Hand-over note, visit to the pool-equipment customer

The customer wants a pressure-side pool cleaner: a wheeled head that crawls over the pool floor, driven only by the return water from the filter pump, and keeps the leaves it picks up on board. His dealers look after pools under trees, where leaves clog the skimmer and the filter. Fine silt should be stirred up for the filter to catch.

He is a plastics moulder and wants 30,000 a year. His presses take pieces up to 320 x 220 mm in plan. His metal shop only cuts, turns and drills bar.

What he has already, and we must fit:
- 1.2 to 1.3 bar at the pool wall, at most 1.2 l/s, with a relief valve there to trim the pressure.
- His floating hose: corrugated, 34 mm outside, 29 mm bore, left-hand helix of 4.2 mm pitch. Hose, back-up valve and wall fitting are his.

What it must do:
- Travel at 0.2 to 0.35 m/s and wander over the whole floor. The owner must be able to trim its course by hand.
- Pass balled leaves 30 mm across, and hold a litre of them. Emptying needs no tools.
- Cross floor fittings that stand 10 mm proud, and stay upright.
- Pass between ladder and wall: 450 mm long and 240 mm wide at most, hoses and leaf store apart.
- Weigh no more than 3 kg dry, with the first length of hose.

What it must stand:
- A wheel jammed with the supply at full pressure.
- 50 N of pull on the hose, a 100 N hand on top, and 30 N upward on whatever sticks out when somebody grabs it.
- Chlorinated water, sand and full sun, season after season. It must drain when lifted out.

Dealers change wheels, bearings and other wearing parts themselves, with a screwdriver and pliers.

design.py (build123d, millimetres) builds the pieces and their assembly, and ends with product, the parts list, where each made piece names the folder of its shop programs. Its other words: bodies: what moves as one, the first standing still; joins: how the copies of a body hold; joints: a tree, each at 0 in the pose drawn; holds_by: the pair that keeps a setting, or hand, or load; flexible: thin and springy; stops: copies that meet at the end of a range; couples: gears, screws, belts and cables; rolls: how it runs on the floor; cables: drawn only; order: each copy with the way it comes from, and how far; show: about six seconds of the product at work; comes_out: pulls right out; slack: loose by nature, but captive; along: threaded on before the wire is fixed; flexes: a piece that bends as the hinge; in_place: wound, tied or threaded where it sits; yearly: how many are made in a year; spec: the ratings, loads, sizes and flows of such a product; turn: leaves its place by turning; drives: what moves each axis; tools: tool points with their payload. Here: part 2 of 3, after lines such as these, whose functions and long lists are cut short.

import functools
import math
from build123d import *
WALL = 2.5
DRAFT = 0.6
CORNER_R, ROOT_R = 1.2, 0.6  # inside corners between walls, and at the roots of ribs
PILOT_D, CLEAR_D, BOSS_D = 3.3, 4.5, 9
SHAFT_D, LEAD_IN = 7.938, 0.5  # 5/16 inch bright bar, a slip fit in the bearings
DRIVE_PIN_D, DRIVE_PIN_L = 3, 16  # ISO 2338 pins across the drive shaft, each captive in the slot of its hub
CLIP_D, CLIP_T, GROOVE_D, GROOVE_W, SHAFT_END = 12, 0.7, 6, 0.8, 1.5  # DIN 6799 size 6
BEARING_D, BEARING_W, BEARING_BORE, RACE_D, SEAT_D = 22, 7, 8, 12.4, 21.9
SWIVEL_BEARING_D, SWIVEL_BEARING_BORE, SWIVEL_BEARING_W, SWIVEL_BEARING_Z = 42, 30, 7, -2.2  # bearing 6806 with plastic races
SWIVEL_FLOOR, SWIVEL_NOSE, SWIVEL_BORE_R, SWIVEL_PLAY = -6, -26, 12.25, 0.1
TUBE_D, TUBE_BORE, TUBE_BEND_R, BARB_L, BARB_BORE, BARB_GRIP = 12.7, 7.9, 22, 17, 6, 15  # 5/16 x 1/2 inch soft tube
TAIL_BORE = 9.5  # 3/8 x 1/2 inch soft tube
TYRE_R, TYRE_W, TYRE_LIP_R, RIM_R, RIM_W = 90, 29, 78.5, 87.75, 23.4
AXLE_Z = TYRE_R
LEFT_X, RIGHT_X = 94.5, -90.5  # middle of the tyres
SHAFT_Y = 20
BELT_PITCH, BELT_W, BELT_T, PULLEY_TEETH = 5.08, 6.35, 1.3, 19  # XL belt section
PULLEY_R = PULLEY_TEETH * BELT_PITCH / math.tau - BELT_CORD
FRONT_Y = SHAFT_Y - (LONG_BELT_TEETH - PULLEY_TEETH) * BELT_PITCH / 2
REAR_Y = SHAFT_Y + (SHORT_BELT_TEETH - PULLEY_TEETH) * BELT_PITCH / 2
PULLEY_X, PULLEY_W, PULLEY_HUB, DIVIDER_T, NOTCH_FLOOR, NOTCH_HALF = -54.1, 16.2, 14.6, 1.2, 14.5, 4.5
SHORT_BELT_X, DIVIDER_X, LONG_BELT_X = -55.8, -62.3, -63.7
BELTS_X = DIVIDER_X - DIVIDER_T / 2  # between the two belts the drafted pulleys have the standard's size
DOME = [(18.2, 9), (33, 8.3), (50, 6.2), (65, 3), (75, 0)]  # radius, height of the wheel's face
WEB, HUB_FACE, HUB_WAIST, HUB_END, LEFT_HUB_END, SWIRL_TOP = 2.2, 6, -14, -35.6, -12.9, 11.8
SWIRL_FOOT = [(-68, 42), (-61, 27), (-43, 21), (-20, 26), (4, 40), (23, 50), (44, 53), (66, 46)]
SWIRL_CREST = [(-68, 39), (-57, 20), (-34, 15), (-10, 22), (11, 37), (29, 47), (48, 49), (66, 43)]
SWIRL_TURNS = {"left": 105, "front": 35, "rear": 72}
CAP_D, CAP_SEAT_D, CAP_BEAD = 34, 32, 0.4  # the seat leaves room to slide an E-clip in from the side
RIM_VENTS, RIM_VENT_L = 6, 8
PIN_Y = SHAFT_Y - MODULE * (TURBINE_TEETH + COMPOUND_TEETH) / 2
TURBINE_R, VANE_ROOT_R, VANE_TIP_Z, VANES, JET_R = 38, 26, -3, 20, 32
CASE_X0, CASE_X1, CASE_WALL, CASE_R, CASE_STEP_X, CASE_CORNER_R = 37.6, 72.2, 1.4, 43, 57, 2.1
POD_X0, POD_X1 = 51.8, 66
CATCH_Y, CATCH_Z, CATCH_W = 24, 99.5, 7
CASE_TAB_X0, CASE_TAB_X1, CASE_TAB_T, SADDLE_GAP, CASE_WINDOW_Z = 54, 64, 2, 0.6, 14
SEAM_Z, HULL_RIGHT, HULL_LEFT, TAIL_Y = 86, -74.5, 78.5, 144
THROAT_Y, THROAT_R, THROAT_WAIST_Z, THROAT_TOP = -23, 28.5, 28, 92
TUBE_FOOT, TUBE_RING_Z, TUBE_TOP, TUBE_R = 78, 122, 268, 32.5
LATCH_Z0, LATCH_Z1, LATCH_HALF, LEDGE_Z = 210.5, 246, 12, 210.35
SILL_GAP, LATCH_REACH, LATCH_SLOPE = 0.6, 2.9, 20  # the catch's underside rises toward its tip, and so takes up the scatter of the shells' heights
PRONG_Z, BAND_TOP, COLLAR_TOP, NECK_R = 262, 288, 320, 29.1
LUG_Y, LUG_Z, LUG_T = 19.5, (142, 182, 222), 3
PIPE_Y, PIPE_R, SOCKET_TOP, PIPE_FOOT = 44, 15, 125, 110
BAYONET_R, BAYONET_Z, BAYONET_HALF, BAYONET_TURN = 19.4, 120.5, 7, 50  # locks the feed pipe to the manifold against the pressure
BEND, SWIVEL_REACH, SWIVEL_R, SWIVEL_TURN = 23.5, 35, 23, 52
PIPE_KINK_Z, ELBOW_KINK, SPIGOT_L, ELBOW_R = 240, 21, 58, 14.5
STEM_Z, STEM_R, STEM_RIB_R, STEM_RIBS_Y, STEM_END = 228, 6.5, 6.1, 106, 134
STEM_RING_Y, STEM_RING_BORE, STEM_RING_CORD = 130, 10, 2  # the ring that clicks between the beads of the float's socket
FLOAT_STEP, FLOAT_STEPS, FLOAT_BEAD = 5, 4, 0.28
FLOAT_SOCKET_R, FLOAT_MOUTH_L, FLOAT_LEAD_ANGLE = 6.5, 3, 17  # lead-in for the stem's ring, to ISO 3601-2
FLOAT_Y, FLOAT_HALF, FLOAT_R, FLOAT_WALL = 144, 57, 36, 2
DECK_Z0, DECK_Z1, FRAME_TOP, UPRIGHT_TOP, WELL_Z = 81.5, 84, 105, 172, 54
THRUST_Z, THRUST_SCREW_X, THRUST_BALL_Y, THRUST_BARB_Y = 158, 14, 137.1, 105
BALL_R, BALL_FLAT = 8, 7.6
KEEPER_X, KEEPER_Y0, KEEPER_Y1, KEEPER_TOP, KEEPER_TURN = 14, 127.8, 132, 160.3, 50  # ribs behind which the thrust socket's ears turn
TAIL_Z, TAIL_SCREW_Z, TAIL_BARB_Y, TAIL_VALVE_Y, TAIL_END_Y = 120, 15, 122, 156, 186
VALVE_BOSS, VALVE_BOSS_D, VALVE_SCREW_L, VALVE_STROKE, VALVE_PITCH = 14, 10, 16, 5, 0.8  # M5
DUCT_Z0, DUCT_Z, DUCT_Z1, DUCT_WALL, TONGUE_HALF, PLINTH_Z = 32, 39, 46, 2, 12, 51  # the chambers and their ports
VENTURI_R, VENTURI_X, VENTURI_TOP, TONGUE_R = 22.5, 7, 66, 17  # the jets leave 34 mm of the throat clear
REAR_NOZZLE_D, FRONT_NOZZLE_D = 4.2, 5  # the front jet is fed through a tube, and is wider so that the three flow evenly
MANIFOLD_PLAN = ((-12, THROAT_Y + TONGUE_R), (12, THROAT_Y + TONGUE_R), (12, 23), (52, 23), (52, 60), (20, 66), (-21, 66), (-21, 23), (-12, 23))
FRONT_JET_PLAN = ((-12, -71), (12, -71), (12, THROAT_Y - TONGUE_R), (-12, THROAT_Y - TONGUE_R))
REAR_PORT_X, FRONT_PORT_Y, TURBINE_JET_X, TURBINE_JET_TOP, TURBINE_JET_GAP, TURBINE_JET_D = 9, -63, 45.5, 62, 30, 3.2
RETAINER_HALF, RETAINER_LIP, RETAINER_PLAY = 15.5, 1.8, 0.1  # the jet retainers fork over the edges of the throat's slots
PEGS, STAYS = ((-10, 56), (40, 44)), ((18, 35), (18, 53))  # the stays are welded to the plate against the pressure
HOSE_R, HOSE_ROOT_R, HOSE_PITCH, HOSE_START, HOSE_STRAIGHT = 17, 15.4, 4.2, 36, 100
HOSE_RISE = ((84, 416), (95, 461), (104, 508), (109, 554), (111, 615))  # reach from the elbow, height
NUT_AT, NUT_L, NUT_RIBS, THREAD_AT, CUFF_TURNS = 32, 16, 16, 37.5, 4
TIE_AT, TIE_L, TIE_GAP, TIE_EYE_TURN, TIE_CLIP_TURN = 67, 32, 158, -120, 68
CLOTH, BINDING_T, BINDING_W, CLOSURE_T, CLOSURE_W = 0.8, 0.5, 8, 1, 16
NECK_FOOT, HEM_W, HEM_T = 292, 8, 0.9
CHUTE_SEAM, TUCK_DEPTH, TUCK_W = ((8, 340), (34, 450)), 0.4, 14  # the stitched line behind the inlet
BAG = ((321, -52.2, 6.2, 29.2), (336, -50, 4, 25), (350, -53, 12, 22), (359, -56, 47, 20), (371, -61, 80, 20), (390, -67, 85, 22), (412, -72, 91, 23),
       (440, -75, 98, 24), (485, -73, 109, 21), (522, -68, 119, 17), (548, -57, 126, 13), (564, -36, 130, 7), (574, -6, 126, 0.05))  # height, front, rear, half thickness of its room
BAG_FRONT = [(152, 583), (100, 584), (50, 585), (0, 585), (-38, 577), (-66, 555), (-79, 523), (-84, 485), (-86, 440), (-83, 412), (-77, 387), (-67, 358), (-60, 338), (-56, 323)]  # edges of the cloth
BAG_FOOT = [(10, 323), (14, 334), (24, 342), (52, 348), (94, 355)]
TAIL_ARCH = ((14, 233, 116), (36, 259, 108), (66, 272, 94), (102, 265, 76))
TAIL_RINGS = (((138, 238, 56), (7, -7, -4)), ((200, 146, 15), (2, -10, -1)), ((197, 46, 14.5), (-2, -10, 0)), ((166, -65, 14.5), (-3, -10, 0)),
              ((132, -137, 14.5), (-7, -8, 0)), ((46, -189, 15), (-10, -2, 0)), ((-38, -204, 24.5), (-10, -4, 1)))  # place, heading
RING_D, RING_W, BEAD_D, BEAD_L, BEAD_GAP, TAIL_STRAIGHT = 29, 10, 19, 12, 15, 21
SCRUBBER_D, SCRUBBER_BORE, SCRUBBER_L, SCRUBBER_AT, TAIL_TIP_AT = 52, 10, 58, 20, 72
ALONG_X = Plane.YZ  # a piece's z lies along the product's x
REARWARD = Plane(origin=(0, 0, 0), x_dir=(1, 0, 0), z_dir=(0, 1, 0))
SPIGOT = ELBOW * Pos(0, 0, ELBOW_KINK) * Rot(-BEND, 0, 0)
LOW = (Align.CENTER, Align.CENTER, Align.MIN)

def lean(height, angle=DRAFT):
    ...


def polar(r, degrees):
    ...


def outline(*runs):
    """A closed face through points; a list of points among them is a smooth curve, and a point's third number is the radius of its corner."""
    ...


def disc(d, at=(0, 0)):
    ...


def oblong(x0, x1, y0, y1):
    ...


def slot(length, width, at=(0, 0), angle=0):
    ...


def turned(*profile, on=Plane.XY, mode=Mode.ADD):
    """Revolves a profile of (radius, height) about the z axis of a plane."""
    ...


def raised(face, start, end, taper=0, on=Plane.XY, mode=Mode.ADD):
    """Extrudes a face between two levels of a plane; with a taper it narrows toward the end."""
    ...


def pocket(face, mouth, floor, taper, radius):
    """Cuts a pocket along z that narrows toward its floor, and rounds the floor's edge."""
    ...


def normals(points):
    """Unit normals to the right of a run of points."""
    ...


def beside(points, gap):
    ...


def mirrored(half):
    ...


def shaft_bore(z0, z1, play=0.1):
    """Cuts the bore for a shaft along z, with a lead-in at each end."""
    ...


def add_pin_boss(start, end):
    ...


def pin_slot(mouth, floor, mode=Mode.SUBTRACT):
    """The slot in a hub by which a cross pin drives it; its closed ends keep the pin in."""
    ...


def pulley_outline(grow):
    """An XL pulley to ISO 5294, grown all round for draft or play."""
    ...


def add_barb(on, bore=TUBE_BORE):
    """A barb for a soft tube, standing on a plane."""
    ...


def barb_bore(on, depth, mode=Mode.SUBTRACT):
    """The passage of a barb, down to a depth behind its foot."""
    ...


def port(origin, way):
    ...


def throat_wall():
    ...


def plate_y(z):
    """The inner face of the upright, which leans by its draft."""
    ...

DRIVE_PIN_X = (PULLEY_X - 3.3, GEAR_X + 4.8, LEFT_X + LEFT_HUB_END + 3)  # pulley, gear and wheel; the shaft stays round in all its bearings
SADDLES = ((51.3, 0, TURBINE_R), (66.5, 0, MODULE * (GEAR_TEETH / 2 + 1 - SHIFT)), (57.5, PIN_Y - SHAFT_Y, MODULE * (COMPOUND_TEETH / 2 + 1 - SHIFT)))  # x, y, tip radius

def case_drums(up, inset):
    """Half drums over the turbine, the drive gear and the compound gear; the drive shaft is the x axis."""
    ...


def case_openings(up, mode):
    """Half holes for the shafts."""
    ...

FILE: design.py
def turbine_housing(up):
    with BuildPart() as part:
        for drum in case_drums(up, 0):
            add(drum)
        fillet([e for e in part.edges(Select.NEW) if abs(e.center().Z) > 1], CASE_WALL / 2)
        raised(oblong(CASE_TAB_X0, CASE_TAB_X1, PIN_Y - SHAFT_Y - CASE_R - 3.5, CASE_R + 3.5), 0, CASE_TAB_T * up)
        for room in case_drums(up, CASE_WALL):
            add(room, mode=Mode.SUBTRACT)
        case_openings(up, Mode.SUBTRACT)
        # The window by which the water comes in below or leaves above; the lower one ends square, at a step in the drum
        raised(oblong(40.3, 50.5, -22, CASE_R + 1) if up < 0 else oblong(41, 50, -33, -24), up * (CASE_R + 1), up * CASE_WINDOW_Z, 1, mode=Mode.SUBTRACT)
        if up < 0:  # saddles that hold the three wheels near their axes until shaft and pin go in
            for x, y, r in SADDLES:
                with BuildSketch(ALONG_X.offset(x)):
                    with Locations((y, 0)):
                        Circle(r + SADDLE_GAP + (2 if x < POD_X0 else 3.5))
                        Circle(r + SADDLE_GAP, mode=Mode.SUBTRACT)
                    add(outline((y - 12, 0), (y - 14, -CASE_R), (y + 14, -CASE_R), (y + 12, 0)), mode=Mode.INTERSECT)
                extrude(amount=1.2)
                fillet([e for e in part.edges(Select.NEW) if e.length > 2], ROOT_R)
        if up > 0:  # barbs that catch in both walls of the frame's bay
            z = CATCH_Z - AXLE_Z
            for x, s in ((CASE_X0, -1), (CASE_X1, 1)):
                for y in (CATCH_Y, -CATCH_Y):
                    raised(outline((x - 0.6 * s, -z), (x + 1.2 * s, -z), (x + 1.2 * s, 0.6 - z), (x - 0.6 * s, 4.5 - z)), y - CATCH_W / 2, y + CATCH_W / 2, on=REARWARD)
    return part.part


def make_upper_turbine_housing():
    return turbine_housing(1)


def make_lower_turbine_housing():
    return turbine_housing(-1)


# ---------------------------------------------------------------- Belt drive and wheels
def catch_plan(floor, half, reach):
    """Two opposite tabs with straight inner edges."""
    with BuildSketch() as face:
        Rectangle(2 * reach, 2 * half)
        Rectangle(2 * floor, 4 * half, mode=Mode.SUBTRACT)
    return face.sketch


def divider_notches(mode, reach=20):
    """Notches in the pulley's teeth, in which the divider catches."""
    z = PULLEY_X - DIVIDER_X
    return raised(catch_plan(NOTCH_FLOOR, NOTCH_HALF, reach), z, z + DIVIDER_T + 0.15, mode=mode)


def make_transfer_pulley():
    """Its origin is the back of its flange."""
    foot, blend = 1, 0.4
    flange = PULLEY_X - SHORT_BELT_X - blend  # the teeth blend into the flange short of the belt's edge
    with BuildPart() as part:
        turned((0, 0), (18.5, 0), (18.5, 1), (PULLEY_R + 2 * blend, flange), (0, flange))
        raised(pulley_outline(lean(PULLEY_X - BELTS_X - foot)), foot, PULLEY_W, DRAFT)
        fillet(part.edges(Select.NEW), blend)
        turned((6.6, 2.6), (11.8, 2.6, 2 * blend), (12, PULLEY_W + 1), (0, PULLEY_W + 1), (0, PULLEY_HUB), (6.4, PULLEY_HUB), mode=Mode.SUBTRACT)
        add_pin_boss(2, 7.2)
        raised(disc(CLIP_D + 1.5), -1, 0.6, mode=Mode.SUBTRACT)
        raised(oblong(-CLIP_D / 2 - 1.3, CLIP_D / 2 + 1.3, 0, 20), PULLEY_HUB, PULLEY_W + 1, -2, mode=Mode.SUBTRACT)  # the E-clip slides in by this gap
        divider_notches(Mode.SUBTRACT)
        shaft_bore(0.6, PULLEY_HUB)
        pulley_slot(Mode.SUBTRACT)
    return part.part


def pulley_slot(mode):
    return pin_slot(0, PULLEY_X - DRIVE_PIN_X[0] + DRIVE_PIN_D / 2 + 0.5, mode)


def make_belt_divider():
    with BuildPart() as part:
        Cylinder(18.5, DIVIDER_T, align=LOW)
        raised(pulley_outline(0.15), -1, DIVIDER_T + 1, mode=Mode.SUBTRACT)
        raised(catch_plan(NOTCH_FLOOR + 0.03, NOTCH_HALF - 0.3, 16), 0, DIVIDER_T)
    return part.part


def belt(span):
    r = PULLEY_R + lean(BELT_W)
    with BuildPart() as part:
        with BuildSketch():
            with Locations((span / 2, 0)):
                SlotCenterToCenter(span, 2 * (r + BELT_T))
                SlotCenterToCenter(span, 2 * r, mode=Mode.SUBTRACT)
                for angle in (0, 180):
                    count = int((span - 14) / BELT_PITCH)
                    with Locations(Rot(0, 0, angle) * Pos(0, -r + 0.6)):
                        with GridLocations(BELT_PITCH, 0, count, 1):
                            Trapezoid(2.6, 1.3, 65)
        extrude(amount=BELT_W)
    return part.part


def make_long_belt():
    return belt(SHAFT_Y - FRONT_Y)


def make_short_belt():
    return belt(REAR_Y - SHAFT_Y)


def dome(lift):
    return [(r, z + lift) for r, z in DOME]


def swirl(edge, left):
    """The three-armed star on a wheel's face; the left wheel has its mirror image."""
    bearing = lambda p, a: math.degrees(math.atan2(p[1], p[0])) + a
    turn = lambda p, a: polar(math.hypot(*p), 180 + SWIRL_TURNS["left"] - bearing(p, a) if left else bearing(p, a))
    return outline(*([turn(p, a) for p in edge] for a in (0, -120, -240)))


@functools.cache
def wheel_disc(left):
    """Rim, dished web, swirl and the seat of the hub cap; z points away from the cleaner."""
    half, bore, wall, root = RIM_W / 2, TYRE_LIP_R + 1.2, 2.1, WEB / 2
    with BuildPart() as part:
        turned((0, DOME[0][1]), dome(0), (bore, 0, root), (bore + 0.15, half), (bore + wall - 0.15, half), (bore + wall, 0, root), (RIM_R - wall, 0, root), (RIM_R - wall + 0.15, half), (RIM_R - 0.8, half),
               (RIM_R - 0.2, half - 0.6), (RIM_R, -WEB / 2), (RIM_R - 0.2, 0.6 - half), (RIM_R - 0.8, -half), (RIM_R - wall + 0.15, -half), (RIM_R - wall, -WEB, root), (bore + wall, -WEB, root), (bore + wall - 0.15, -half),
               (bore + 0.15, -half), (bore, -WEB, root), dome(-WEB)[::-1], (DOME[0][0] - 0.1, HUB_FACE - WEB), (0, HUB_FACE - WEB))
        for edge, low, high in ((SWIRL_FOOT, -1, 1.2), (SWIRL_CREST, -0.8, SWIRL_TOP - DOME[0][1])):
            with BuildPart(mode=Mode.PRIVATE) as relief:
                turned((0, DOME[0][1] + high), dome(high), (bore + 1, high - 1), (bore + 1, low), dome(low)[::-1], (0, DOME[0][1] + low))
                raised(swirl(edge, left), -8, 16, mode=Mode.INTERSECT)
            add(relief.part)
        with BuildPart(mode=Mode.PRIVATE) as hollow:  # keeps the wall even behind the swirl
            turned((DOME[0][0] + 1, 0), (DOME[0][0] + 1, DOME[0][1] - 1.1), dome(-1.1)[1:4], (DOME[3][0], 0))
            raised(swirl(SWIRL_CREST, left), -8, 16, mode=Mode.INTERSECT)
        add(hollow.part, mode=Mode.SUBTRACT)
        for k in range(RIM_VENTS):  # flood both channels under the tyre, so that they carry no air
            turn = Rot(0, 0, 360 * (k + 0.5) / RIM_VENTS)
            raised(turn * oblong(bore - 1, bore + wall + 1, -RIM_VENT_L / 2, RIM_VENT_L / 2), -half - 0.1, -WEB - 3, 2, mode=Mode.SUBTRACT)
            raised(turn * slot(RIM_VENT_L, 3, ((bore + RIM_R) / 2 - 0.05, 0), 90), -WEB - root, root, mode=Mode.SUBTRACT)
        r = CAP_D / 2 + 0.3
        turned((r, SWIRL_TOP - 1), (r + 0.2, SWIRL_TOP + 0.9), (r + 1.2, SWIRL_TOP + 0.9), (r + 2.4, SWIRL_TOP - 1))
        r = CAP_SEAT_D / 2
        turned((0, HUB_FACE), (r - 0.2, HUB_FACE), (r, HUB_FACE + 0.6), (r, HUB_FACE + 1.5), (r - CAP_BEAD, HUB_FACE + 1.8), (r - CAP_BEAD, HUB_FACE + 2.6), (r - CAP_BEAD + 0.1, 10.8), (r + 0.2, SWIRL_TOP), (r + 0.2, 14), (0, 14), mode=Mode.SUBTRACT)
    return part.part


def make_right_wheel():
    """The belt runs on the inner end of its fluted hub, which holds two bearings."""
    r, foot = SEAT_D / 2, HUB_FACE - 1
    with BuildPart() as part:
        add(wheel_disc(False))
        raised(pulley_outline(lean(BELTS_X - RIGHT_X + foot)), foot, HUB_END, DRAFT)
        for k in range(PULLEY_TEETH):  # ribs whose ends keep the long belt off the shell
            raised(Rot(0, 0, 360 * k / PULLEY_TEETH) * oblong(14.2, 16.9, -0.8, 0.8), HUB_FACE - 1, RIGHT_X - LONG_BELT_X + BELT_W + 0.3, DRAFT)
        turned((0, HUB_FACE + 1), (r + 0.4, HUB_FACE + 1), (r + 0.4, HUB_FACE), (r, HUB_FACE - 0.5), (r, HUB_FACE - BEARING_W), (10.4, HUB_FACE - BEARING_W), (10.2, HUB_WAIST),
               (10.4, HUB_END + BEARING_W), (r, HUB_END + BEARING_W), (r, HUB_END + 0.5), (r + 0.4, HUB_END), (r + 0.4, HUB_END - 1), (0, HUB_END - 1), mode=Mode.SUBTRACT)
    return part.part


def make_left_wheel():
    with BuildPart() as part:
        with BuildPart(mode=Mode.PRIVATE) as hub:
            raised(disc(13.6), HUB_FACE - 1, LEFT_HUB_END, DRAFT)
            add_pin_boss(HUB_FACE - 1, LEFT_HUB_END)
            for k in range(6):
                raised(Rot(0, 0, 60 * k) * oblong(5.6, 16.5, -0.8, 0.8), HUB_FACE - 1, -6, DRAFT)
            fillet([e for e in hub.edges() if e.bounding_box().size.Z > 5 and e.is_interior], 0.8)
        add(wheel_disc(True))
        add(hub.part)
        fillet(part.edges(Select.NEW), ROOT_R)
        shaft_bore(LEFT_HUB_END, HUB_FACE)
        pin_slot(LEFT_HUB_END, HUB_FACE - WEB)
    return part.part


def make_tyre():
    # A channel that is stretched over the rim, thin enough to strip from its core once both outer rings of the mould are away
    half, seat, bed = TYRE_W / 2, RIM_W / 2, RIM_R - 0.6
    with BuildPart() as part:
        with BuildSketch(Plane.XZ) as section:
            Polygon((TYRE_LIP_R, -half), (TYRE_R - 0.3, -half), (TYRE_R, 0), (TYRE_R - 0.3, half), (TYRE_LIP_R, half), (TYRE_LIP_R, seat), (bed, seat), (bed, -seat), (TYRE_LIP_R, -seat), align=None)
            fillet([v for v in section.vertices() if v.X > RIM_R and abs(v.Y) > 1], 3.5)
            fillet([v for v in section.vertices() if v.X < TYRE_LIP_R + 0.1 and abs(v.Y) > seat + 1], 1.5)
        revolve(axis=Axis.Z)
    return part.part


def make_hub_cap():
    """Its origin is the underside of its rim. Two fingers of its skirt catch behind the wheel's bead."""
    r, end = CAP_SEAT_D / 2 - CAP_BEAD - 0.1, HUB_FACE + 0.2 - SWIRL_TOP
    with BuildPart() as part:
        turned([(0, 2.4), (7, 2.25), (CAP_D / 2 - 1, 1.6)], (CAP_D / 2, 0.8), (CAP_D / 2, 0), (r, 0), (r, end + 0.6), (r - 0.3, end), (r - 0.85, end), (r - 0.95, 0), (0, 0.4))
        with BuildPart(mode=Mode.PRIVATE) as barbs:
            turned((r - 0.5, end + 1.3), (r + CAP_BEAD + 0.05, end + 1.3), (r + CAP_BEAD + 0.05, end + 1), (r - 0.3, end), (r - 0.5, end))
            raised(oblong(-CAP_D, CAP_D, -3.2, 3.2), end, 0, mode=Mode.INTERSECT)
        add(barbs.part)
        for sx, sy in ((1, 1), (1, -1), (-1, 1), (-1, -1)):
            raised(outline((10 * sx, 3 * sy), (20 * sx, 3 * sy), (20 * sx, 6 * sy)), end - 1, 0, mode=Mode.SUBTRACT)
        raised(oblong(-3, 3, -CAP_D, -r - 0.3), 0, 3, mode=Mode.SUBTRACT)  # for a blade that pries it off
    return part.part


# ---------------------------------------------------------------- Water circuit
MANIFOLD_PORTS = (port((REAR_PORT_X, 66, DUCT_Z), (0, 1, 0)), port((-REAR_PORT_X, 66, DUCT_Z), (0, 1, 0)), port((-21, PIPE_Y, DUCT_Z), (-1, 0, 0)))
FRONT_JET_PORT = port((-TONGUE_HALF, FRONT_PORT_Y, DUCT_Z), (-1, 0, 0))
THRUST_PORT = port((0, THRUST_BARB_Y, THRUST_Z - 8), (0, 0, -1))
TAIL_PORT = port((0, TAIL_BARB_Y, TAIL_Z - 8), (0, 0, -1))
SLANT_JET = Plane(origin=Vector(TURBINE_JET_X, SHAFT_Y, AXLE_Z) + (0, *polar(JET_R, -TURBINE_JET_GAP)), x_dir=(1, 0, 0), z_dir=(0, *polar(1, 90 - TURBINE_JET_GAP)))
VENTURIS = ((VENTURI_X, THROAT_Y + VENTURI_R), (-VENTURI_X, THROAT_Y + VENTURI_R), (0, THROAT_Y - VENTURI_R))


def duct_plan(plan, inset):
    with BuildSketch() as face:
        Polygon(*plan, align=None)
        if inset:
            offset(amount=-inset, kind=Kind.INTERSECTION)
        fillet(face.vertices(), 4 - inset * 0.7)
    return face.sketch


def add_duct(plan):
    """A flat chamber that is open below, drafted both ways from the height of its barbs."""
    raised(duct_plan(plan, 0), DUCT_Z, DUCT_Z1, 1)
    raised(duct_plan(plan, 0), DUCT_Z, DUCT_Z0, 1)


def cut_duct(plan):
    depth = DUCT_Z1 - DUCT_WALL - DUCT_Z0 + 1
    pocket(duct_plan(plan, DUCT_WALL + lean(depth, 1)), DUCT_Z0 - 1, DUCT_Z1 - DUCT_WALL, 1, DUCT_WALL / 2)


def add_nozzle(at, top, d):
    turned((0, DUCT_Z1 - 1), (4.5, DUCT_Z1 - 1), (4.3, DUCT_Z1 + 4), (3.4, top), (0, top), on=Pos(*at, 0))
    turned((0, DUCT_Z1 - 3), (3, DUCT_Z1 - 3), (d / 2, top), (d / 2, top + 1), (0, top + 1), on=Pos(*at, 0), mode=Mode.SUBTRACT)


def duct_plate(plan):
    raised(duct_plan(plan, 0.15), DUCT_Z0 - DUCT_WALL, DUCT_Z0)
    raised(duct_plan(plan, DUCT_WALL + 0.15), DUCT_Z0, DUCT_Z0 + 0.7)


def make_manifold(drilled=True):
    """Feeds the turbine's two nozzles and the two rear venturi nozzles, and three tubes."""
    socket = Pos(0, PIPE_Y, 0)
    with BuildPart() as part:
        add_duct(MANIFOLD_PLAN)
        turned((0, DUCT_Z1 - 1), (19, DUCT_Z1 - 1), (19, DUCT_Z1), (17.6, DUCT_Z1, CORNER_R), (16.8, SOCKET_TOP), (0, SOCKET_TOP), on=socket)
        raised(slot(15, 9.4, (TURBINE_JET_X, 32.5), 90), DUCT_Z1 - 1, PLINTH_Z - 0.5, 2)
        with BuildSketch(mode=Mode.PRIVATE) as ears:
            with Locations((0, PIPE_Y)):
                Circle(BAYONET_R)
                Rectangle(2 * BAYONET_HALF - 1, 2 * BAYONET_R + 2, mode=Mode.INTERSECT)
        raised(ears.sketch, BAYONET_Z, SOCKET_TOP, DRAFT)
        raised(ears.sketch, DUCT_Z1 - 1, PLINTH_Z, DRAFT)
        for on in MANIFOLD_PORTS:
            add_barb(on)
        cut_duct(MANIFOLD_PLAN)
        for at in STAYS:
            raised(disc(4, at), DUCT_Z1 - 1, DUCT_Z0 + 0.7, 1)
        for at in VENTURIS[:2]:
            add_nozzle(at, VENTURI_TOP, REAR_NOZZLE_D)
        add_nozzle((TURBINE_JET_X, SHAFT_Y + JET_R), TURBINE_JET_TOP, TURBINE_JET_D)
        if drilled:
            raised(disc(TURBINE_JET_D), -37, -21, on=SLANT_JET, mode=Mode.SUBTRACT)
        turned((0, DUCT_Z1 - 3), (13.4, DUCT_Z1 - 3), (PIPE_R - 0.85, PIPE_FOOT + 4.8), (PIPE_R + 0.15, PIPE_FOOT + 4.8), (PIPE_R + 0.26, SOCKET_TOP - 0.5), (PIPE_R + 0.7, SOCKET_TOP), (PIPE_R + 0.7, SOCKET_TOP + 1),
               (0, SOCKET_TOP + 1), on=socket, mode=Mode.SUBTRACT)
        for on in MANIFOLD_PORTS:
            barb_bore(on, 3)
    return part.part


def make_manifold_plate():
    with BuildPart() as part:
        duct_plate(MANIFOLD_PLAN)
        for at in PEGS:
            raised(disc(3.9, at), DUCT_Z0 - DUCT_WALL, DUCT_Z0 - DUCT_WALL - 3, 2)
    return part.part


def make_front_jet():
    with BuildPart() as part:
        add_duct(FRONT_JET_PLAN)
        add_barb(FRONT_JET_PORT)
        cut_duct(FRONT_JET_PLAN)
        add_nozzle(VENTURIS[2], VENTURI_TOP, FRONT_NOZZLE_D)
        barb_bore(FRONT_JET_PORT, 3)
    return part.part


def make_front_jet_plate():
    with BuildPart() as part:
        duct_plate(FRONT_JET_PLAN)
    return part.part


def make_jet_retainer():
    """Closes a slot of the throat, and holds the nozzles in place by its foot. The throat's axis is z.
    The throat's wall lies between the foot and two lips, which end under the vacuum tube."""
    (inner, low), (top, high), _, (outer, _) = throat_wall()
    thinning = (top - inner) * (DUCT_Z1 - low) / (high - low)
    inner, outer = inner + thinning - RETAINER_PLAY, outer - thinning + RETAINER_PLAY
    half, foot = TONGUE_HALF + 0.3, 2
    with BuildPart() as part:
        turned(*throat_wall())
        raised(oblong(-half, half, 25.5, 28.8), DUCT_Z1, DUCT_Z1 + foot)
        raised(oblong(-half, half, 0, 40), DUCT_Z1, THROAT_TOP + 1, DRAFT, mode=Mode.INTERSECT)
        with BuildSketch(Plane.XY.offset(DUCT_Z1)):
            add(slot(2 * VENTURI_X + 11.3, 11.3, (0, VENTURI_R)))
            add(oblong(-RETAINER_HALF, RETAINER_HALF, VENTURI_R, 30))
            Circle(inner, mode=Mode.INTERSECT)
        extrude(amount=foot)
        raised(slot(2 * VENTURI_X + 9.1, 9.1, (0, VENTURI_R)), DUCT_Z1, DUCT_Z1 + foot, mode=Mode.SUBTRACT)
        with BuildSketch(mode=Mode.PRIVATE) as lip:
            add(oblong(half, RETAINER_HALF, 0, 40))
            Circle(outer, mode=Mode.SUBTRACT)
            add(oblong(half - WALL, half, THROAT_R - 0.7, outer - RETAINER_PLAY))
            Circle(outer + RETAINER_LIP, mode=Mode.INTERSECT)
        mirror(raised(lip.sketch, DUCT_Z1, TUBE_FOOT - 0.5, DRAFT), Plane.YZ)
    return part.part


TUBE_BORES = (((0, TUBE_FOOT), (31.25, TUBE_FOOT), (31.05, THROAT_TOP), (0, THROAT_TOP)), ((0, THROAT_TOP), (29.1, THROAT_TOP), (TUBE_R - 1.75, TUBE_TOP - 0.5), (TUBE_R - 1.5, TUBE_TOP), (0, TUBE_TOP)))


def make_vacuum_tube():
    """Its axis is z. The frame's deck lies over its foot; the latch in front holds the top housing."""
    r = TUBE_R
    with BuildPart() as part:
        turned((0, TUBE_FOOT), (37, TUBE_FOOT), (37, DECK_Z0 - 0.35), (33, DECK_Z0 - 0.25, CORNER_R), (32.8, TUBE_RING_Z - 0.1), (33.7, TUBE_RING_Z), (33.7, TUBE_RING_Z + 3), (31.9, TUBE_RING_Z + 4), (r, TUBE_TOP), (0, TUBE_TOP))
        lug = LUG_Y - THROAT_Y
        raised(outline((r - 5, LUG_Z[0] - 8), (lug + 7, LUG_Z[0] - 8, 1), (lug + 7, LUG_Z[-1] + 8, 1), (r - 5, LUG_Z[-1] + 8)), -LUG_T, 0, on=ALONG_X)
        fillet(part.edges(Select.NEW), CORNER_R)
        for z in (LUG_Z[0] + 20, LUG_Z[1] + 20):
            with BuildPart(mode=Mode.PRIVATE) as gusset:
                raised(oblong(28, lug + 6, z - 1, z + 1), -1, -13, DRAFT, on=ALONG_X)
                raised(outline((-1, 31), (-1, lug + 5), (-LUG_T, lug + 5), (-12, 29.2)), z - 2, z + 2, mode=Mode.INTERSECT)
            add(gusset.part)
        for z in LUG_Z:
            raised(disc(CLEAR_D, (lug, z)), -LUG_T - 1, 1, on=ALONG_X, mode=Mode.SUBTRACT)
        with BuildPart(mode=Mode.PRIVATE) as latch:
            ridges = [(r + dr, LATCH_Z0 + dz) for dr, dz in ((SILL_GAP, 0), (LATCH_REACH, lean(LATCH_REACH - SILL_GAP, LATCH_SLOPE)), (LATCH_REACH, 1.7), (1.9, 3), (2.3, 4.5), (1.3, 6), (1.7, 7.5), (0.7, 9), (1.1, 10.5), (-0.4, 16))]
            turned((r - 1, LATCH_Z0), *ridges, (r - 1, LATCH_Z0 + 16))
            raised(oblong(-LATCH_HALF, LATCH_HALF, -40, 0), LATCH_Z0 - 1, LATCH_Z1, mode=Mode.INTERSECT)
        add(latch.part)
        raised(latch_slit(), -40, -20, on=REARWARD, mode=Mode.SUBTRACT)
        with BuildPart(mode=Mode.PRIVATE) as pads:  # round the windows for the bag's prongs
            with BuildSketch(ALONG_X):
                with Locations((0, PRONG_Z - 7)):
                    Ellipse(13, 10)
            extrude(amount=40, both=True)
            turned((r - 1, 235), (r + 0.8, 235), (r + 0.8, TUBE_TOP), (r - 1, TUBE_TOP), mode=Mode.INTERSECT)
        add(pads.part)
        raised(oblong(-5.5, 5.5, PRONG_Z - 4, PRONG_Z), -40, 40, on=ALONG_X, mode=Mode.SUBTRACT)
        for bore in TUBE_BORES:
            turned(*bore, mode=Mode.SUBTRACT)
    return part.part


def latch_slit():
    half, wide = LATCH_HALF, 1.2
    return outline(*mirrored(((half, -LATCH_Z0), (half, -LATCH_Z1), (half + wide, -LATCH_Z1), (half + wide, wide - LATCH_Z0))))


def mitre_cut(kink, upper, r, mode=Mode.SUBTRACT):
    """Cuts a pipe off at the mitre of a bend; a low cone on the upper pipe locates it for welding."""
    if upper:
        return turned((0, -1.2), (r - 0.55, -1.2), (r - 0.05, 0), (40, 0), (40, -30), (0, -30), on=kink * Rot(BEND / 2, 0, 0), mode=mode)
    return turned((0, -1.3), (r - 0.5, -1.3), (r, 0), (40, 0), (40, 30), (0, 30), on=kink * Rot(-BEND / 2, 0, 0), mode=mode)


PIPE_AXIS, PIPE_KINK, STEM = Pos(0, PIPE_Y, 0), Pos(0, PIPE_Y, PIPE_KINK_Z), REARWARD.shift_origin((0, 0, STEM_Z))
PIPE_BORE = ((0, PIPE_FOOT), (12.6, PIPE_FOOT), (11.3, PIPE_KINK_Z + 5), (0, PIPE_KINK_Z + 5))
STEM_BORE = ((0, PIPE_Y + PIPE_R - 0.5), (2.7, PIPE_Y + PIPE_R - 0.5), (3.5, STEM_END), (0, STEM_END))
SPIGOT_BORE = ((0, -6), (11.6, -6), (11, SPIGOT_L), (0, SPIGOT_L))

def make_feed_pipe():
    r = PIPE_R
    with BuildPart() as part:
        turned((0, PIPE_FOOT), (r - 1.3, PIPE_FOOT), (r - 1, PIPE_FOOT + 0.6), (r - 1, PIPE_FOOT + 6.95), (r, PIPE_FOOT + 7), (r, SOCKET_TOP - 0.04), (r + 1.8, SOCKET_TOP + 0.04), (r + 1.8, SOCKET_TOP + 3),
               (r, SOCKET_TOP + 3.6), (r, PIPE_KINK_Z + 4), (0, PIPE_KINK_Z + 4), on=PIPE_AXIS)
        mitre_cut(PIPE_KINK, False, r - 1.3)
        hook = ((r - 1, SOCKET_TOP + 0.1), (BAYONET_R + 0.2, SOCKET_TOP + 0.1), (BAYONET_R + 0.2, BAYONET_Z - 0.05), (r + 2.1, BAYONET_Z - 0.05), (r + 2.1, BAYONET_Z - 3.6),
                (BAYONET_R + 3.6, BAYONET_Z - 3.6), (BAYONET_R + 3.6, SOCKET_TOP + 4.4), (r - 1, SOCKET_TOP + 4.4))
        for s in (1, -1):
            for half in (BAYONET_HALF, -BAYONET_HALF):
                raised(outline(*((PIPE_Y + s * y, z) for y, z in hook)), 0, half, 1, on=ALONG_X)
        raised(outline((LUG_Y - 6.5, LUG_Z[0] - 8, 1), (PIPE_Y - 13, LUG_Z[0] - 8), (PIPE_Y - 13, LUG_Z[-1] + 8), (LUG_Y - 6.5, LUG_Z[-1] + 8, 1)), 0, LUG_T, on=ALONG_X)
        fillet(part.edges(Select.NEW), CORNER_R)
        for z in LUG_Z:
            raised(disc(BOSS_D, (LUG_Y, z)), 1, 11, 1, on=ALONG_X)
            raised(disc(PILOT_D + 0.15, (LUG_Y, z)), -1, 12, DRAFT, on=ALONG_X, mode=Mode.SUBTRACT)
        ribs = [(STEM_RIB_R + dr, y + dy) for y in range(STEM_RIBS_Y, STEM_RING_Y - 2, 2) for dr, dy in ((-0.5, 0), (0, 0.8), (0, 1.2))]
        groove = [(radius, STEM_RING_Y + dy) for radius, dy in ((STEM_RIB_R, -1.4), (STEM_RING_BORE / 2, -1.3), (STEM_RING_BORE / 2, 1.3), (STEM_RIB_R, 1.4), (STEM_RIB_R, 3))]
        turned((0, PIPE_Y), (STEM_R, PIPE_Y), (STEM_R, STEM_RIBS_Y - 6), (STEM_R - 0.1, STEM_RIBS_Y - 1), *ribs, *groove, (5.5, STEM_END), (0, STEM_END), on=STEM)
        for k in range(5):
            y = STEM_RIBS_Y - 1.5 - 8 * k
            for s in (1, -1):
                raised(oblong(y - 6.2, y, STEM_Z - 3.2, STEM_Z + 3.2), 7 * s, 4.9 * s, 3, on=ALONG_X, mode=Mode.SUBTRACT)
        turned(*STEM_BORE, on=STEM, mode=Mode.SUBTRACT)
        raised(disc(2, (STEM_RIBS_Y - 11, STEM_Z)), -STEM_R, STEM_R, on=ALONG_X, mode=Mode.SUBTRACT)  # vents the float's socket
        turned(*PIPE_BORE, on=PIPE_AXIS, mode=Mode.SUBTRACT)
    return part.part


def swivel_weeps(mode):
    """Slots under the bearing, by which the gap seal's leak leaves without passing the balls."""
    return [raised(Rot(0, 0, 90 * k + 45) * slot(7, 2.4, (17.4, 0), 90), SWIVEL_FLOOR + 0.5, -11, 1, mode=mode) for k in range(4)]


def make_swivel_cup():
    """The bent-back end of the feed pipe; its origin is the middle of the swivel. The bearing slips in, and the cap shuts it in."""
    foot, seat = -SWIVEL_REACH - 5, SWIVEL_BEARING_D / 2 + 0.01
    with BuildPart() as part:
        turned((SWIVEL_BORE_R - lean(SWIVEL_FLOOR - foot), foot), (PIPE_R - 0.05, foot), (PIPE_R + 0.25, -9), (SWIVEL_R - 2.6, -8.7), (SWIVEL_R - 0.9, -7.7), (SWIVEL_R - 0.15, -6), (SWIVEL_R, 6.5),
               (seat + 0.3, 6.5), (seat + 0.1, 5.5), (seat, SWIVEL_BEARING_Z), (seat - 1.3, SWIVEL_BEARING_Z), (seat - 1.4, SWIVEL_FLOOR), (SWIVEL_BORE_R + LEAD_IN, SWIVEL_FLOOR), (SWIVEL_BORE_R, SWIVEL_FLOOR - LEAD_IN))
        swivel_weeps(Mode.SUBTRACT)
        mitre_cut(Pos(0, 0, -SWIVEL_REACH), True, PIPE_R - 1.3)
    return part.part


def make_swivel_hub():
    """Its origin is the middle of the swivel; the water presses its flange against the bearing. Its long nose runs in the cup as a gap seal, and takes the hose's side pull."""
    seat, flange, root = SWIVEL_BEARING_BORE / 2 + 0.05, SWIVEL_FLOOR + 0.6, SWIVEL_BORE_R - SWIVEL_PLAY
    tip, top = root - lean(SWIVEL_FLOOR - SWIVEL_NOSE), SWIVEL_BEARING_Z + SWIVEL_BEARING_W
    with BuildPart() as part:
        turned((10.4, SWIVEL_NOSE), (tip - 0.4, SWIVEL_NOSE), (tip, SWIVEL_NOSE + 0.6), (root, flange), (seat + 1.7, flange), (seat + 1.65, SWIVEL_BEARING_Z), (seat, SWIVEL_BEARING_Z), (seat - 0.085, top - 0.3), (ELBOW_R, top + 0.8),
               (ELBOW_R - 0.3, ELBOW_KINK + 4), (11.9, ELBOW_KINK + 4), (11.6, -3.5), (10.15, -5))
        mitre_cut(Pos(0, 0, ELBOW_KINK), False, ELBOW_R - 1.3)
    return part.part


def make_hose_spigot():
    """Its origin is the bend of the swivel's elbow. The lock ring lies in its groove; on the land beyond, the nut squeezes the hose."""
    r = ELBOW_R
    with BuildPart() as part:
        turned((0, -5), (r - 0.2, -5), (r, NUT_AT + 1.8), (r - 1, NUT_AT + 1.85), (r - 1, HOSE_START), (r + 0.25, HOSE_START + 0.05), (r + 0.25, NUT_AT + NUT_L), (r - 0.03, NUT_AT + NUT_L + 1.5), (r - 0.03, SPIGOT_L - 7), (r + 0.3, SPIGOT_L - 6.5), (r + 0.3, SPIGOT_L - 4),
               (r - 1.2, SPIGOT_L), (0, SPIGOT_L))
        mitre_cut(Pos(0, 0, 0), True, r - 1.3)
        turned(*SPIGOT_BORE, mode=Mode.SUBTRACT)
    return part.part


def make_swivel_cap():
    r, lip = SWIVEL_BEARING_D / 2, SWIVEL_BEARING_Z + SWIVEL_BEARING_W + 0.05
    with BuildPart() as part:
        turned((ELBOW_R + 0.15, 6.8), (r - 1.5, 6.8), (r - 1.4, lip), (r - 0.1, lip), (r, 6.5), (SWIVEL_R, 6.5), [(SWIVEL_R, 7), (SWIVEL_R - 0.6, 8.3), (SWIVEL_R - 2, 9)], (ELBOW_R + 0.25, 9))
    return part.part


def hose_thread(section, start, turns, on=Plane.XY, mode=Mode.ADD):
    """Turns of the hose's left-hand helix, with a section of (radius, height about the thread's middle)."""
    with BuildPart(mode=Mode.PRIVATE) as turn:
        with BuildLine(mode=Mode.PRIVATE) as path:
            Helix(HOSE_PITCH, HOSE_PITCH, HOSE_R, lefthand=True)
        sweep(Plane.XZ * outline(*section), path.wire(), is_frenet=True)
    for k in range(turns):
        add(on.offset(start + k * HOSE_PITCH) * turn.part, mode=mode)


def make_hose_nut():
    # Its left-hand thread runs in the hose's corrugation, and is shallow enough to strip from the core
    with BuildPart() as part:
        turned((ELBOW_R + 0.5, 0), (19.8, 0), (20.1, NUT_L), (HOSE_R + 0.6, NUT_L), (HOSE_R + 0.22, NUT_L - 0.6), (HOSE_R + 0.02, 2), (ELBOW_R + 0.8, 2))
        for k in range(NUT_RIBS):
            raised(Rot(0, 0, 360 * k / NUT_RIBS) * outline((19, -1.9), (22, -1.2), (22, 1.2), (19, 1.9)), NUT_L, 1, 1)
        hose_thread(((HOSE_R + 0.4, -1.4), (HOSE_R + 0.4, 1.4), (HOSE_R - 0.75, 0.55), (HOSE_R - 0.8, -0.55)), THREAD_AT - NUT_AT, 2)
    return part.part


def make_lock_ring():
    # Split, so that it springs into the spigot's groove; the nut's lip pulls against it
    with BuildPart() as part:
        turned((ELBOW_R - 0.98, 0), (HOSE_R - 0.7, 0), (HOSE_R - 0.7, HOSE_START - NUT_AT - 2), (ELBOW_R - 0.98, HOSE_START - NUT_AT - 2))
        raised(oblong(-20, 0, -1.5, 1.5), -1, 3, mode=Mode.SUBTRACT)
    return part.part


def make_tie_collar():
    """Springs over the hose; the bag's tie goes through its eye."""
    with BuildPart() as part:
        turned((HOSE_R, 0), (HOSE_R + 2.4, 0), (HOSE_R + 2.05, TIE_L), (HOSE_R + 0.35, TIE_L))
        raised(Rot(0, 0, TIE_GAP) * outline((0, 0), polar(32, -38), polar(32, 38)), -1, TIE_L + 1, -DRAFT, mode=Mode.SUBTRACT)
        raised(Rot(0, 0, TIE_CLIP_TURN) * oblong(HOSE_R + 1, 24, -1.3, 1.3), 0, TIE_L - 4, DRAFT)
        turned((5, 0), (7.4, 0), (7.05, TIE_L), (5.35, TIE_L), on=Pos(*polar(29.5, TIE_CLIP_TURN), 0))
        raised(Rot(0, 0, TIE_EYE_TURN) * slot(11, 9, (HOSE_R + 5, 0)), 0, 3)
        raised(disc(4.6, polar(HOSE_R + 6, TIE_EYE_TURN)), -1, 4, mode=Mode.SUBTRACT)
        turned((0, 0), (HOSE_R, 0), (HOSE_R + 0.35, TIE_L), (0, TIE_L), mode=Mode.SUBTRACT)
    return part.part


def float_curve(inset):
    """A quarter of the float's outline, from its girth to its pole."""
    r, half = FLOAT_R - inset, FLOAT_HALF - inset
    points = [(r * math.cos(a) ** 0.88, half * math.sin(a)) for a in (math.radians(d) for d in (0, 14, 30, 46, 62, 76, 85))]
    return [(r - 0.05, 0), *points[1:], (0, half)]


def make_float_front():
    """z runs from the seam to the nose. The beads in its socket click over the stem's ring; the last one keeps it on.
    The ring passes the mouth freely, and is squeezed on the lead-in of that bead."""
    floor, throat, clear = FLOAT_Y - STEM_END - 2, FLOAT_HALF - FLOAT_MOUTH_L, STEM_RING_BORE / 2 + STEM_RING_CORD + 0.1
    flare, steps = lean(FLOAT_MOUTH_L, FLOAT_LEAD_ANGLE), [FLOAT_Y - STEM_RING_Y + (k + 0.5) * FLOAT_STEP for k in range(FLOAT_STEPS + 1)]
    foot = 0.3 + FLOAT_BEAD / lean(1, FLOAT_LEAD_ANGLE)
    *beads, _ = [(FLOAT_SOCKET_R + lean(z + dz - floor) - dr, z + dz) for z in steps for dr, dz in ((0, -foot), (FLOAT_BEAD, -0.3), (FLOAT_BEAD, 0.3), (0, foot))]
    lead_in = beads[-1][1] + (clear - beads[-1][0]) / lean(1, FLOAT_LEAD_ANGLE)
    mouth = clear + lean(throat - lead_in)
    with BuildPart() as part:
        turned((0, 0), float_curve(0))
        turned((FLOAT_R - 1, 0), (FLOAT_R + 0.4, 0), (FLOAT_R + 0.4, 0.8), (FLOAT_R - 1, 1.6))
        turned((0, -1), (FLOAT_R - FLOAT_WALL - 0.05, -1), float_curve(FLOAT_WALL), mode=Mode.SUBTRACT)
        turned((0, floor - 1.8), (FLOAT_SOCKET_R + 1.5, floor - 1.8), (mouth + 1.6, FLOAT_HALF - 2.2), (0, FLOAT_HALF - 1))
        turned((0, floor), (FLOAT_SOCKET_R, floor, CORNER_R), *beads[:-1], (*beads[-1], 1.5), (clear, lead_in), (mouth, throat, 3), (mouth + flare, FLOAT_HALF), (0, FLOAT_HALF + 1), mode=Mode.SUBTRACT)
        fillet(part.edges().filter_by(lambda e: e.is_closed).sort_by(Axis.Z)[-1], 0.4)
    return part.part


def make_float_rear():
    """Its tongue locates the front half for welding."""
    r = FLOAT_R - FLOAT_WALL
    with BuildPart() as part:
        turned((0, 0), float_curve(0))
        turned((FLOAT_R - 1, 0), (FLOAT_R + 0.4, 0), (FLOAT_R + 0.4, 0.8), (FLOAT_R - 1, 1.6))
        turned((0, -2), (r - 0.3, -2), (r - 0.2, 0), (0, 0))
        turned((0, -3), (r - 1.3, -3), [(r - 1.6, 14), *float_curve(FLOAT_WALL)[2:]], mode=Mode.SUBTRACT)
    return part.part


def add_ears(face, z, y0):
    """A lozenge that bears on the inside of the upright."""
    with BuildPart(mode=Mode.PRIVATE) as ears:
        raised(Pos(0, -z) * face, y0 - 1, TAIL_Y, on=REARWARD)
        raised(outline((y0 - 2, z - 25), (plate_y(z - 25), z - 25), (plate_y(z + 25), z + 25), (y0 - 2, z + 25)), -25, 25, on=ALONG_X, mode=Mode.INTERSECT)
        raised(outline((0, y0 - 0.5), (25, y0), (25, TAIL_Y), (-25, TAIL_Y), (-25, y0)), z - 25, z + 25, mode=Mode.INTERSECT)
    add(ears.part)


def ear_plan(middle_d, spread, angle):
    with BuildSketch() as face:
        Circle(middle_d / 2)
        with Locations(polar(spread, angle), polar(-spread, angle)):
            Circle(4.3)
        add(Rot(0, 0, angle) * outline((-spread, -4.35), (0, -4.8), (spread, -4.35), (spread, 4.35), (0, 4.8), (-spread, 4.35)) if not angle else Rot(0, 0, angle) * oblong(-spread, spread, -1.5, 1.5))
    return face.sketch


def thrust_bore(mode):
    y = THRUST_BALL_Y
    return turned((0, THRUST_BARB_Y - 3.5), (3.7, THRUST_BARB_Y - 3.5), (4.2, y - 8.4), (5.7, y - 7.4), (5.75, y - 6), (8, y - 6), (8.15, y - 3.4), (8.3, TAIL_Y), (0, TAIL_Y), on=REARWARD.shift_origin((0, 0, THRUST_Z)), mode=mode)


def make_thrust_socket():
    """It goes in turned, and its ears swing behind the upright's ribs until its stop meets one. There it stays without the cover, and takes the push of the screws."""
    y = THRUST_BALL_Y
    with BuildPart() as part:
        add_ears(ear_plan(21, THRUST_SCREW_X, 0), THRUST_Z, y - 5.5)
        turned((0, THRUST_BARB_Y - 5.8), (4, THRUST_BARB_Y - 5.8), (6.2, THRUST_BARB_Y - 3.5), (6.4, y - 10), (9.3, y - 9.5), (9.6, y - 5), (0, y - 5), on=REARWARD.shift_origin((0, 0, THRUST_Z)))
        raised(oblong(KEEPER_Y0 + 1, KEEPER_Y1, KEEPER_TOP, KEEPER_TOP + 2), 5, KEEPER_X + 3, DRAFT, on=ALONG_X)
        turned((0, -8), (5.6, -8), (5.6, -0.1), (0, 0), on=THRUST_PORT)
        add_barb(THRUST_PORT)
        thrust_bore(Mode.SUBTRACT)
        barb_bore(THRUST_PORT, 7)
        for s in (1, -1):
            raised(disc(PILOT_D, (s * THRUST_SCREW_X, -THRUST_Z)), y - 4.6, TAIL_Y, on=REARWARD, mode=Mode.SUBTRACT)
    return part.part


def make_thrust_jet():
    """Its origin is the middle of its ball. A flat on the girth, clear of the O-ring, keeps the gate's vestige off the socket."""
    with BuildPart() as part:
        with BuildSketch(Plane.XZ):
            with BuildLine():
                ball = ThreePointArc(polar(BALL_R, -54), (BALL_R, 0), polar(BALL_R, 51))
                Polyline(ball @ 1, (4.4, 32), (3.8, 33), (2.4, 33), (3.2, 8), (4.2, (ball @ 0).Y), ball @ 0)
            make_face()
        revolve(axis=Axis.Z)
        split(bisect_by=Plane.YZ.offset(BALL_FLAT), keep=Keep.BOTTOM)
    return part.part


TAIL_OUT = port((0, TAIL_END_Y - BARB_L, TAIL_Z), (0, 1, 0))
VALVE_AT = (VALVE_BOSS + VALVE_STROKE, TAIL_VALVE_Y, TAIL_Z)


def tail_bore(mode):
    return turned((0, TAIL_BARB_Y - 3), (2.7, TAIL_BARB_Y - 3), (3.4, TAIL_END_Y), (3.4, TAIL_END_Y + 1), (0, TAIL_END_Y + 1), on=REARWARD.shift_origin((0, 0, TAIL_Z)), mode=mode)


def make_tail_barb(tapped=True):
    with BuildPart() as part:
        add_ears(ear_plan(15, TAIL_SCREW_Z, 90), TAIL_Z, 131)
        turned((0, TAIL_BARB_Y - 5.6), (4, TAIL_BARB_Y - 5.6), (5.9, TAIL_BARB_Y - 3.5), (6.4, TAIL_Y), (6.2, TAIL_OUT.origin.Y - 0.2), (0, TAIL_OUT.origin.Y), on=REARWARD.shift_origin((0, 0, TAIL_Z)))
        turned((0, -8), (5.4, -8), (5.4, -0.1), (0, 0), on=TAIL_PORT)
        raised(disc(VALVE_BOSS_D, (TAIL_VALVE_Y, TAIL_Z)), 0, VALVE_BOSS, 1, on=ALONG_X)
        add_barb(TAIL_PORT)
        add_barb(TAIL_OUT, TAIL_BORE)
        tail_bore(Mode.SUBTRACT)
        barb_bore(TAIL_PORT, 7)
        for s in (1, -1):
            raised(disc(PILOT_D, (0, -TAIL_Z + s * TAIL_SCREW_Z)), 129, TAIL_Y, on=REARWARD, mode=Mode.SUBTRACT)
        raised(disc(5 if tapped else 3.9, (TAIL_VALVE_Y, TAIL_Z)), VALVE_BOSS + 1, 0, 0 if tapped else 1, on=ALONG_X, mode=Mode.SUBTRACT)  # M5
    return part.part


# ---------------------------------------------------------------- Hoses
def tube_along(path, bore=TUBE_BORE):
    with BuildPart() as part:
        with BuildSketch(Plane(origin=path @ 0, z_dir=path % 0)):
            Circle(TUBE_D / 2)
            Circle(bore / 2, mode=Mode.SUBTRACT)
        sweep(path=path)
    return part.part


def tube_between(start, end, *corners):
    """A soft tube from one barb round the corners to another."""
    first, last = (on.origin + on.z_dir * (BARB_L - BARB_GRIP) for on in (start, end))
    with BuildLine() as path:
        FilletPolyline(first, *corners, last, radius=TUBE_BEND_R)
    return tube_along(path.wire())


def make_jet_tube():
    return tube_between(MANIFOLD_PORTS[2], FRONT_JET_PORT, (-60, PIPE_Y, DUCT_Z), (-60, FRONT_PORT_Y, DUCT_Z))


def make_thrust_tube():
    return tube_between(MANIFOLD_PORTS[1], THRUST_PORT, (-REAR_PORT_X, THRUST_BARB_Y, DUCT_Z), (0, THRUST_BARB_Y, 112))


def make_tail_feed_tube():
    return tube_between(MANIFOLD_PORTS[0], TAIL_PORT, (REAR_PORT_X, TAIL_BARB_Y - 6, DUCT_Z), (0, TAIL_BARB_Y, 88))


def tail_station(k, along=0):
    at, heading = TAIL_RINGS[k]
    return Location(Plane(origin=at, z_dir=heading)) * Pos(0, 0, along)


def make_tail_hose():
    with BuildLine() as path:
        last, way = Vector(0, TAIL_END_Y + 2, TAIL_Z), Vector(0, 1, 0)
        Line((0, TAIL_END_Y - BARB_GRIP, TAIL_Z), last)
        for k, (_, heading) in enumerate(TAIL_RINGS):
            start, end = tail_station(k, -TAIL_STRAIGHT).position, tail_station(k, TAIL_STRAIGHT if k < 6 else TAIL_TIP_AT).position
            Spline(last, *(() if k else TAIL_ARCH), start, tangents=(way, Vector(heading).normalized()))
            Line(start, end)
            last, way = end, Vector(heading).normalized()
    return tube_along(path.wire(), TAIL_BORE)


def make_wear_ring():
    with BuildPart() as part:
        with BuildSketch(Plane.XZ) as section:
            add(oblong(8, RING_D / 2, -RING_W / 2, RING_W / 2))
            fillet(section.vertices().group_by(Axis.X)[-1], 4)
        revolve(axis=Axis.Z)
    return part.part


def make_tail_collar():
    """A bead that grips the tail; its sleeve is half of the wear ring's journal."""
    z0, z1, bore = BEAD_GAP / 2, BEAD_GAP / 2 + BEAD_L, TUBE_D / 2
    with BuildPart() as part:
        turned((bore + 0.1, 0), (7.6, 0), (7.7, RING_W / 2 + 0.2), (8.5, RING_W / 2 + 0.2), [(8.6, z0), (BEAD_D / 2, z0 + 4.5), (8.9, z1 - 3), (7.4, z1)], (bore - 0.12, z1))
    return part.part


def make_tail_tip():
    # The orifice that makes the tail whip
    r = TAIL_BORE / 2
    with BuildPart() as part:
        turned((3.2, -12), (r - 0.3, -12), (r + 0.5, -8), (r + 0.3, -7.9), (r + 0.4, 0), (TUBE_D / 2, 0), (TUBE_D / 2, 2.5), (2.2, 2.5), (2.2, 0.5), (3, -1))
    return part.part


def make_scrubber():
    with BuildPart() as part:
        with BuildSketch():
            Circle(SCRUBBER_D / 2)
            Circle(SCRUBBER_BORE / 2, mode=Mode.SUBTRACT)
        extrude(amount=SCRUBBER_L)
    return part.part


@functools.cache
def hose_path():
    start, way = SPIGOT.position, Plane(SPIGOT).z_dir
    out = Vector(way.X, way.Y).normalized()
    with BuildLine() as path:
        straight = Line(start + way * HOSE_START, start + way * HOSE_STRAIGHT)
        Spline(straight @ 1, *(Vector(start.X, start.Y, z) + out * reach for reach, z in HOSE_RISE), tangents=(way, (0, 0, 1)))
    return path.wire()


def make_feed_hose():
    path, side = hose_path(), Plane(SPIGOT).z_dir.cross(Vector(0, 0, 1)).normalized()
    ring = lambda s, r: Wire.make_circle(r, Plane(path @ (s / path.length), side, path % (s / path.length)))
    ribs = [ring(k * HOSE_PITCH + ds, r) for k in range(CUFF_TURNS, int(path.length / HOSE_PITCH)) for ds, r in ((0, HOSE_ROOT_R), (1.2, HOSE_R), (3, HOSE_R))]
    with BuildPart() as part:
        raised(disc(2 * HOSE_R), HOSE_START, HOSE_START + CUFF_TURNS * HOSE_PITCH + 0.2, on=Plane(SPIGOT))
        groove = ((HOSE_R + 0.3, -1.4), (HOSE_R + 0.3, 1.4), (HOSE_ROOT_R + 0.2, 0.25), (HOSE_ROOT_R + 0.2, -0.25))
        hose_thread(groove, THREAD_AT - HOSE_PITCH, CUFF_TURNS + 1, Plane(SPIGOT), Mode.SUBTRACT)
        add(Solid.make_loft(ribs, ruled=True))
        add(Solid.sweep(Face(ring(0, ELBOW_R)), path), mode=Mode.SUBTRACT)
    return part.part


# ---------------------------------------------------------------- Bag
def bag_rows():
    """The rows of the bag with two more between each pair, so that its loft doesn't bulge."""
    rows = [BAG[0], *BAG, BAG[-1]]
    out = []
    for a, b, c, d in zip(rows, rows[1:], rows[2:], rows[3:]):
        slope = lambda p, q, r: 2 * (q - p) * (r - q) / (r - p) if (q - p) * (r - q) > 0 else 0
        for t in (0, 1 / 3, 2 / 3):
            out.append(tuple((1 - t) * q + t * r + (t * (1 - t) * (slope(p, q, r) - slope(q, r, s)) / 2 if i else 0) for i, (p, q, r, s) in enumerate(zip(a, b, c, d))))
    return [*out, BAG[-1]]


def bag_section(z, front, rear, thick):
    """Half an ellipse from the rear seam to the front one, drawn in along the chute's seam."""
    (y0, z0), (y1, z1) = CHUTE_SEAM
    along = (z - z0) / (z1 - z0)
    depth = TUCK_DEPTH * math.sin(math.pi * along / 1.3) if 0 < along < 1.3 else 0
    points = [(polar(thick, angle)[1], (front + rear) / 2 + polar((rear - front) / 2, angle)[0]) for angle in range(0, 181, 10)]
    return [(x * (1 - depth * math.exp(-((y - y0 - along * (y1 - y0)) / TUCK_W) ** 2)), y) for x, y in points]


@functools.cache
def bag_body(cloth):
    """The half of the pouch that lies on +x: its room, grown by a thickness of cloth."""
    rows = bag_rows()
    sections = [bag_section(*row) for row in rows]
    with BuildPart() as body:
        for k, section in enumerate(sections):
            a, b, points = max(k - 1, 0), min(k + 1, len(rows) - 1), []
            for i, (p, n) in enumerate(zip(section, ((0, -1), *normals(section)[1:-1], (0, 1)))):
                slope = (k > 0) * sum((sections[b][i][j] - sections[a][i][j]) * n[j] for j in (0, 1)) / (rows[b][0] - rows[a][0])
                gap = cloth * math.hypot(1, slope)
                points.append((p[0] - gap * n[0], p[1] - gap * n[1]))
            with BuildSketch(Plane.XY.offset(rows[k][0])):
                with BuildLine():
                    add(Edge.make_spline(points, parameters=list(range(len(points)))))
                    Polyline(points[-1], (cloth - 2, points[-1][1]), (cloth - 2, points[0][1]), points[0])
                make_face()
        loft()
        extrude(body.faces().sort_by(Axis.Z)[0], amount=BAG[0][0] - NECK_FOOT + CLOTH - cloth)
    return body.part


def bag_edge():
    """The cloth's edge in side view."""
    return outline(BAG_FRONT, BAG_FOOT)


def closure_band(start, end, past=20):
    """A strip along the bag's rear edge, between two distances inside it."""
    low, high = Vector(*BAG_FOOT[-1]), Vector(*BAG_FRONT[0])
    way = (high - low).normalized()
    edge = [tuple(low - way * past)[:2], tuple(high + way * past)[:2]]
    return outline(*beside(edge, -start), *beside(edge, -end)[::-1])


def make_bag_left_panel():
    with BuildPart() as part:
        add(bag_body(CLOTH))
        raised(bag_edge(), -1, CLOTH, on=ALONG_X)
        add(bag_body(0), mode=Mode.SUBTRACT)
        split(bisect_by=Plane.YZ, keep=Keep.TOP)
    return part.part


def make_bag_right_panel():
    with BuildPart() as part:
        add(make_bag_left_panel())
        mirror(about=Plane.YZ, mode=Mode.REPLACE)
    return part.part


def binding(edge, narrow):
    """Tape folded over a run of both panels' edges; at the neck, the end given by narrow, it runs out."""
    inner = beside(edge, -BINDING_W)
    inner[narrow] = beside(edge, -2.5)[narrow]
    with BuildPart() as part:
        raised(outline(beside(edge, BINDING_T), inner[::-1]), -CLOTH - BINDING_T, CLOTH + BINDING_T, on=ALONG_X)
        raised(bag_edge(), -CLOTH, CLOTH, on=ALONG_X, mode=Mode.SUBTRACT)
        raised(oblong(-70, 30, COLLAR_TOP, BAG_FOOT[0][1] + 1), -5, 5, on=ALONG_X, mode=Mode.SUBTRACT)
        raised(closure_band(-20, CLOSURE_W), -5, 5, on=ALONG_X, mode=Mode.SUBTRACT)
    return part.part


def make_bag_binding():
    return binding(BAG_FRONT, -1)


def make_bag_foot_binding():
    return binding(BAG_FOOT, 0)


def make_bag_loop_tape():
    """Sewn on the left panel, along the rear edge, which is left open for emptying."""
    with BuildPart() as part:
        raised(closure_band(0, CLOSURE_W, 0), CLOTH, CLOTH + CLOSURE_T, on=ALONG_X)
        split(bisect_by=Plane.XY.offset(BAG_FRONT[0][1] + BINDING_T), keep=Keep.BOTTOM)
    return part.part


def make_bag_hook_tape():
    """Sewn on the right panel; it folds round the opening onto the loop tape."""
    with BuildPart() as part:
        raised(closure_band(-CLOSURE_T, CLOSURE_W, 0), -CLOTH - CLOSURE_T, CLOTH + 2 * CLOSURE_T, on=ALONG_X)
        raised(closure_band(0, CLOSURE_W + 1), -CLOTH, CLOTH + CLOSURE_T, on=ALONG_X, mode=Mode.SUBTRACT)
        split(bisect_by=Plane.XY.offset(BAG_FRONT[0][1] + BINDING_T), keep=Keep.BOTTOM)
    return part.part


def make_bag_hem():
    # Webbing sewn round the end of the neck, too thick to pass under the bag ring
    r = BAG[0][3] + CLOTH
    with BuildPart() as part:
        turned((r, NECK_FOOT), (r + HEM_T, NECK_FOOT), (r + HEM_T, NECK_FOOT + HEM_W), (r, NECK_FOOT + HEM_W))
    return part.part
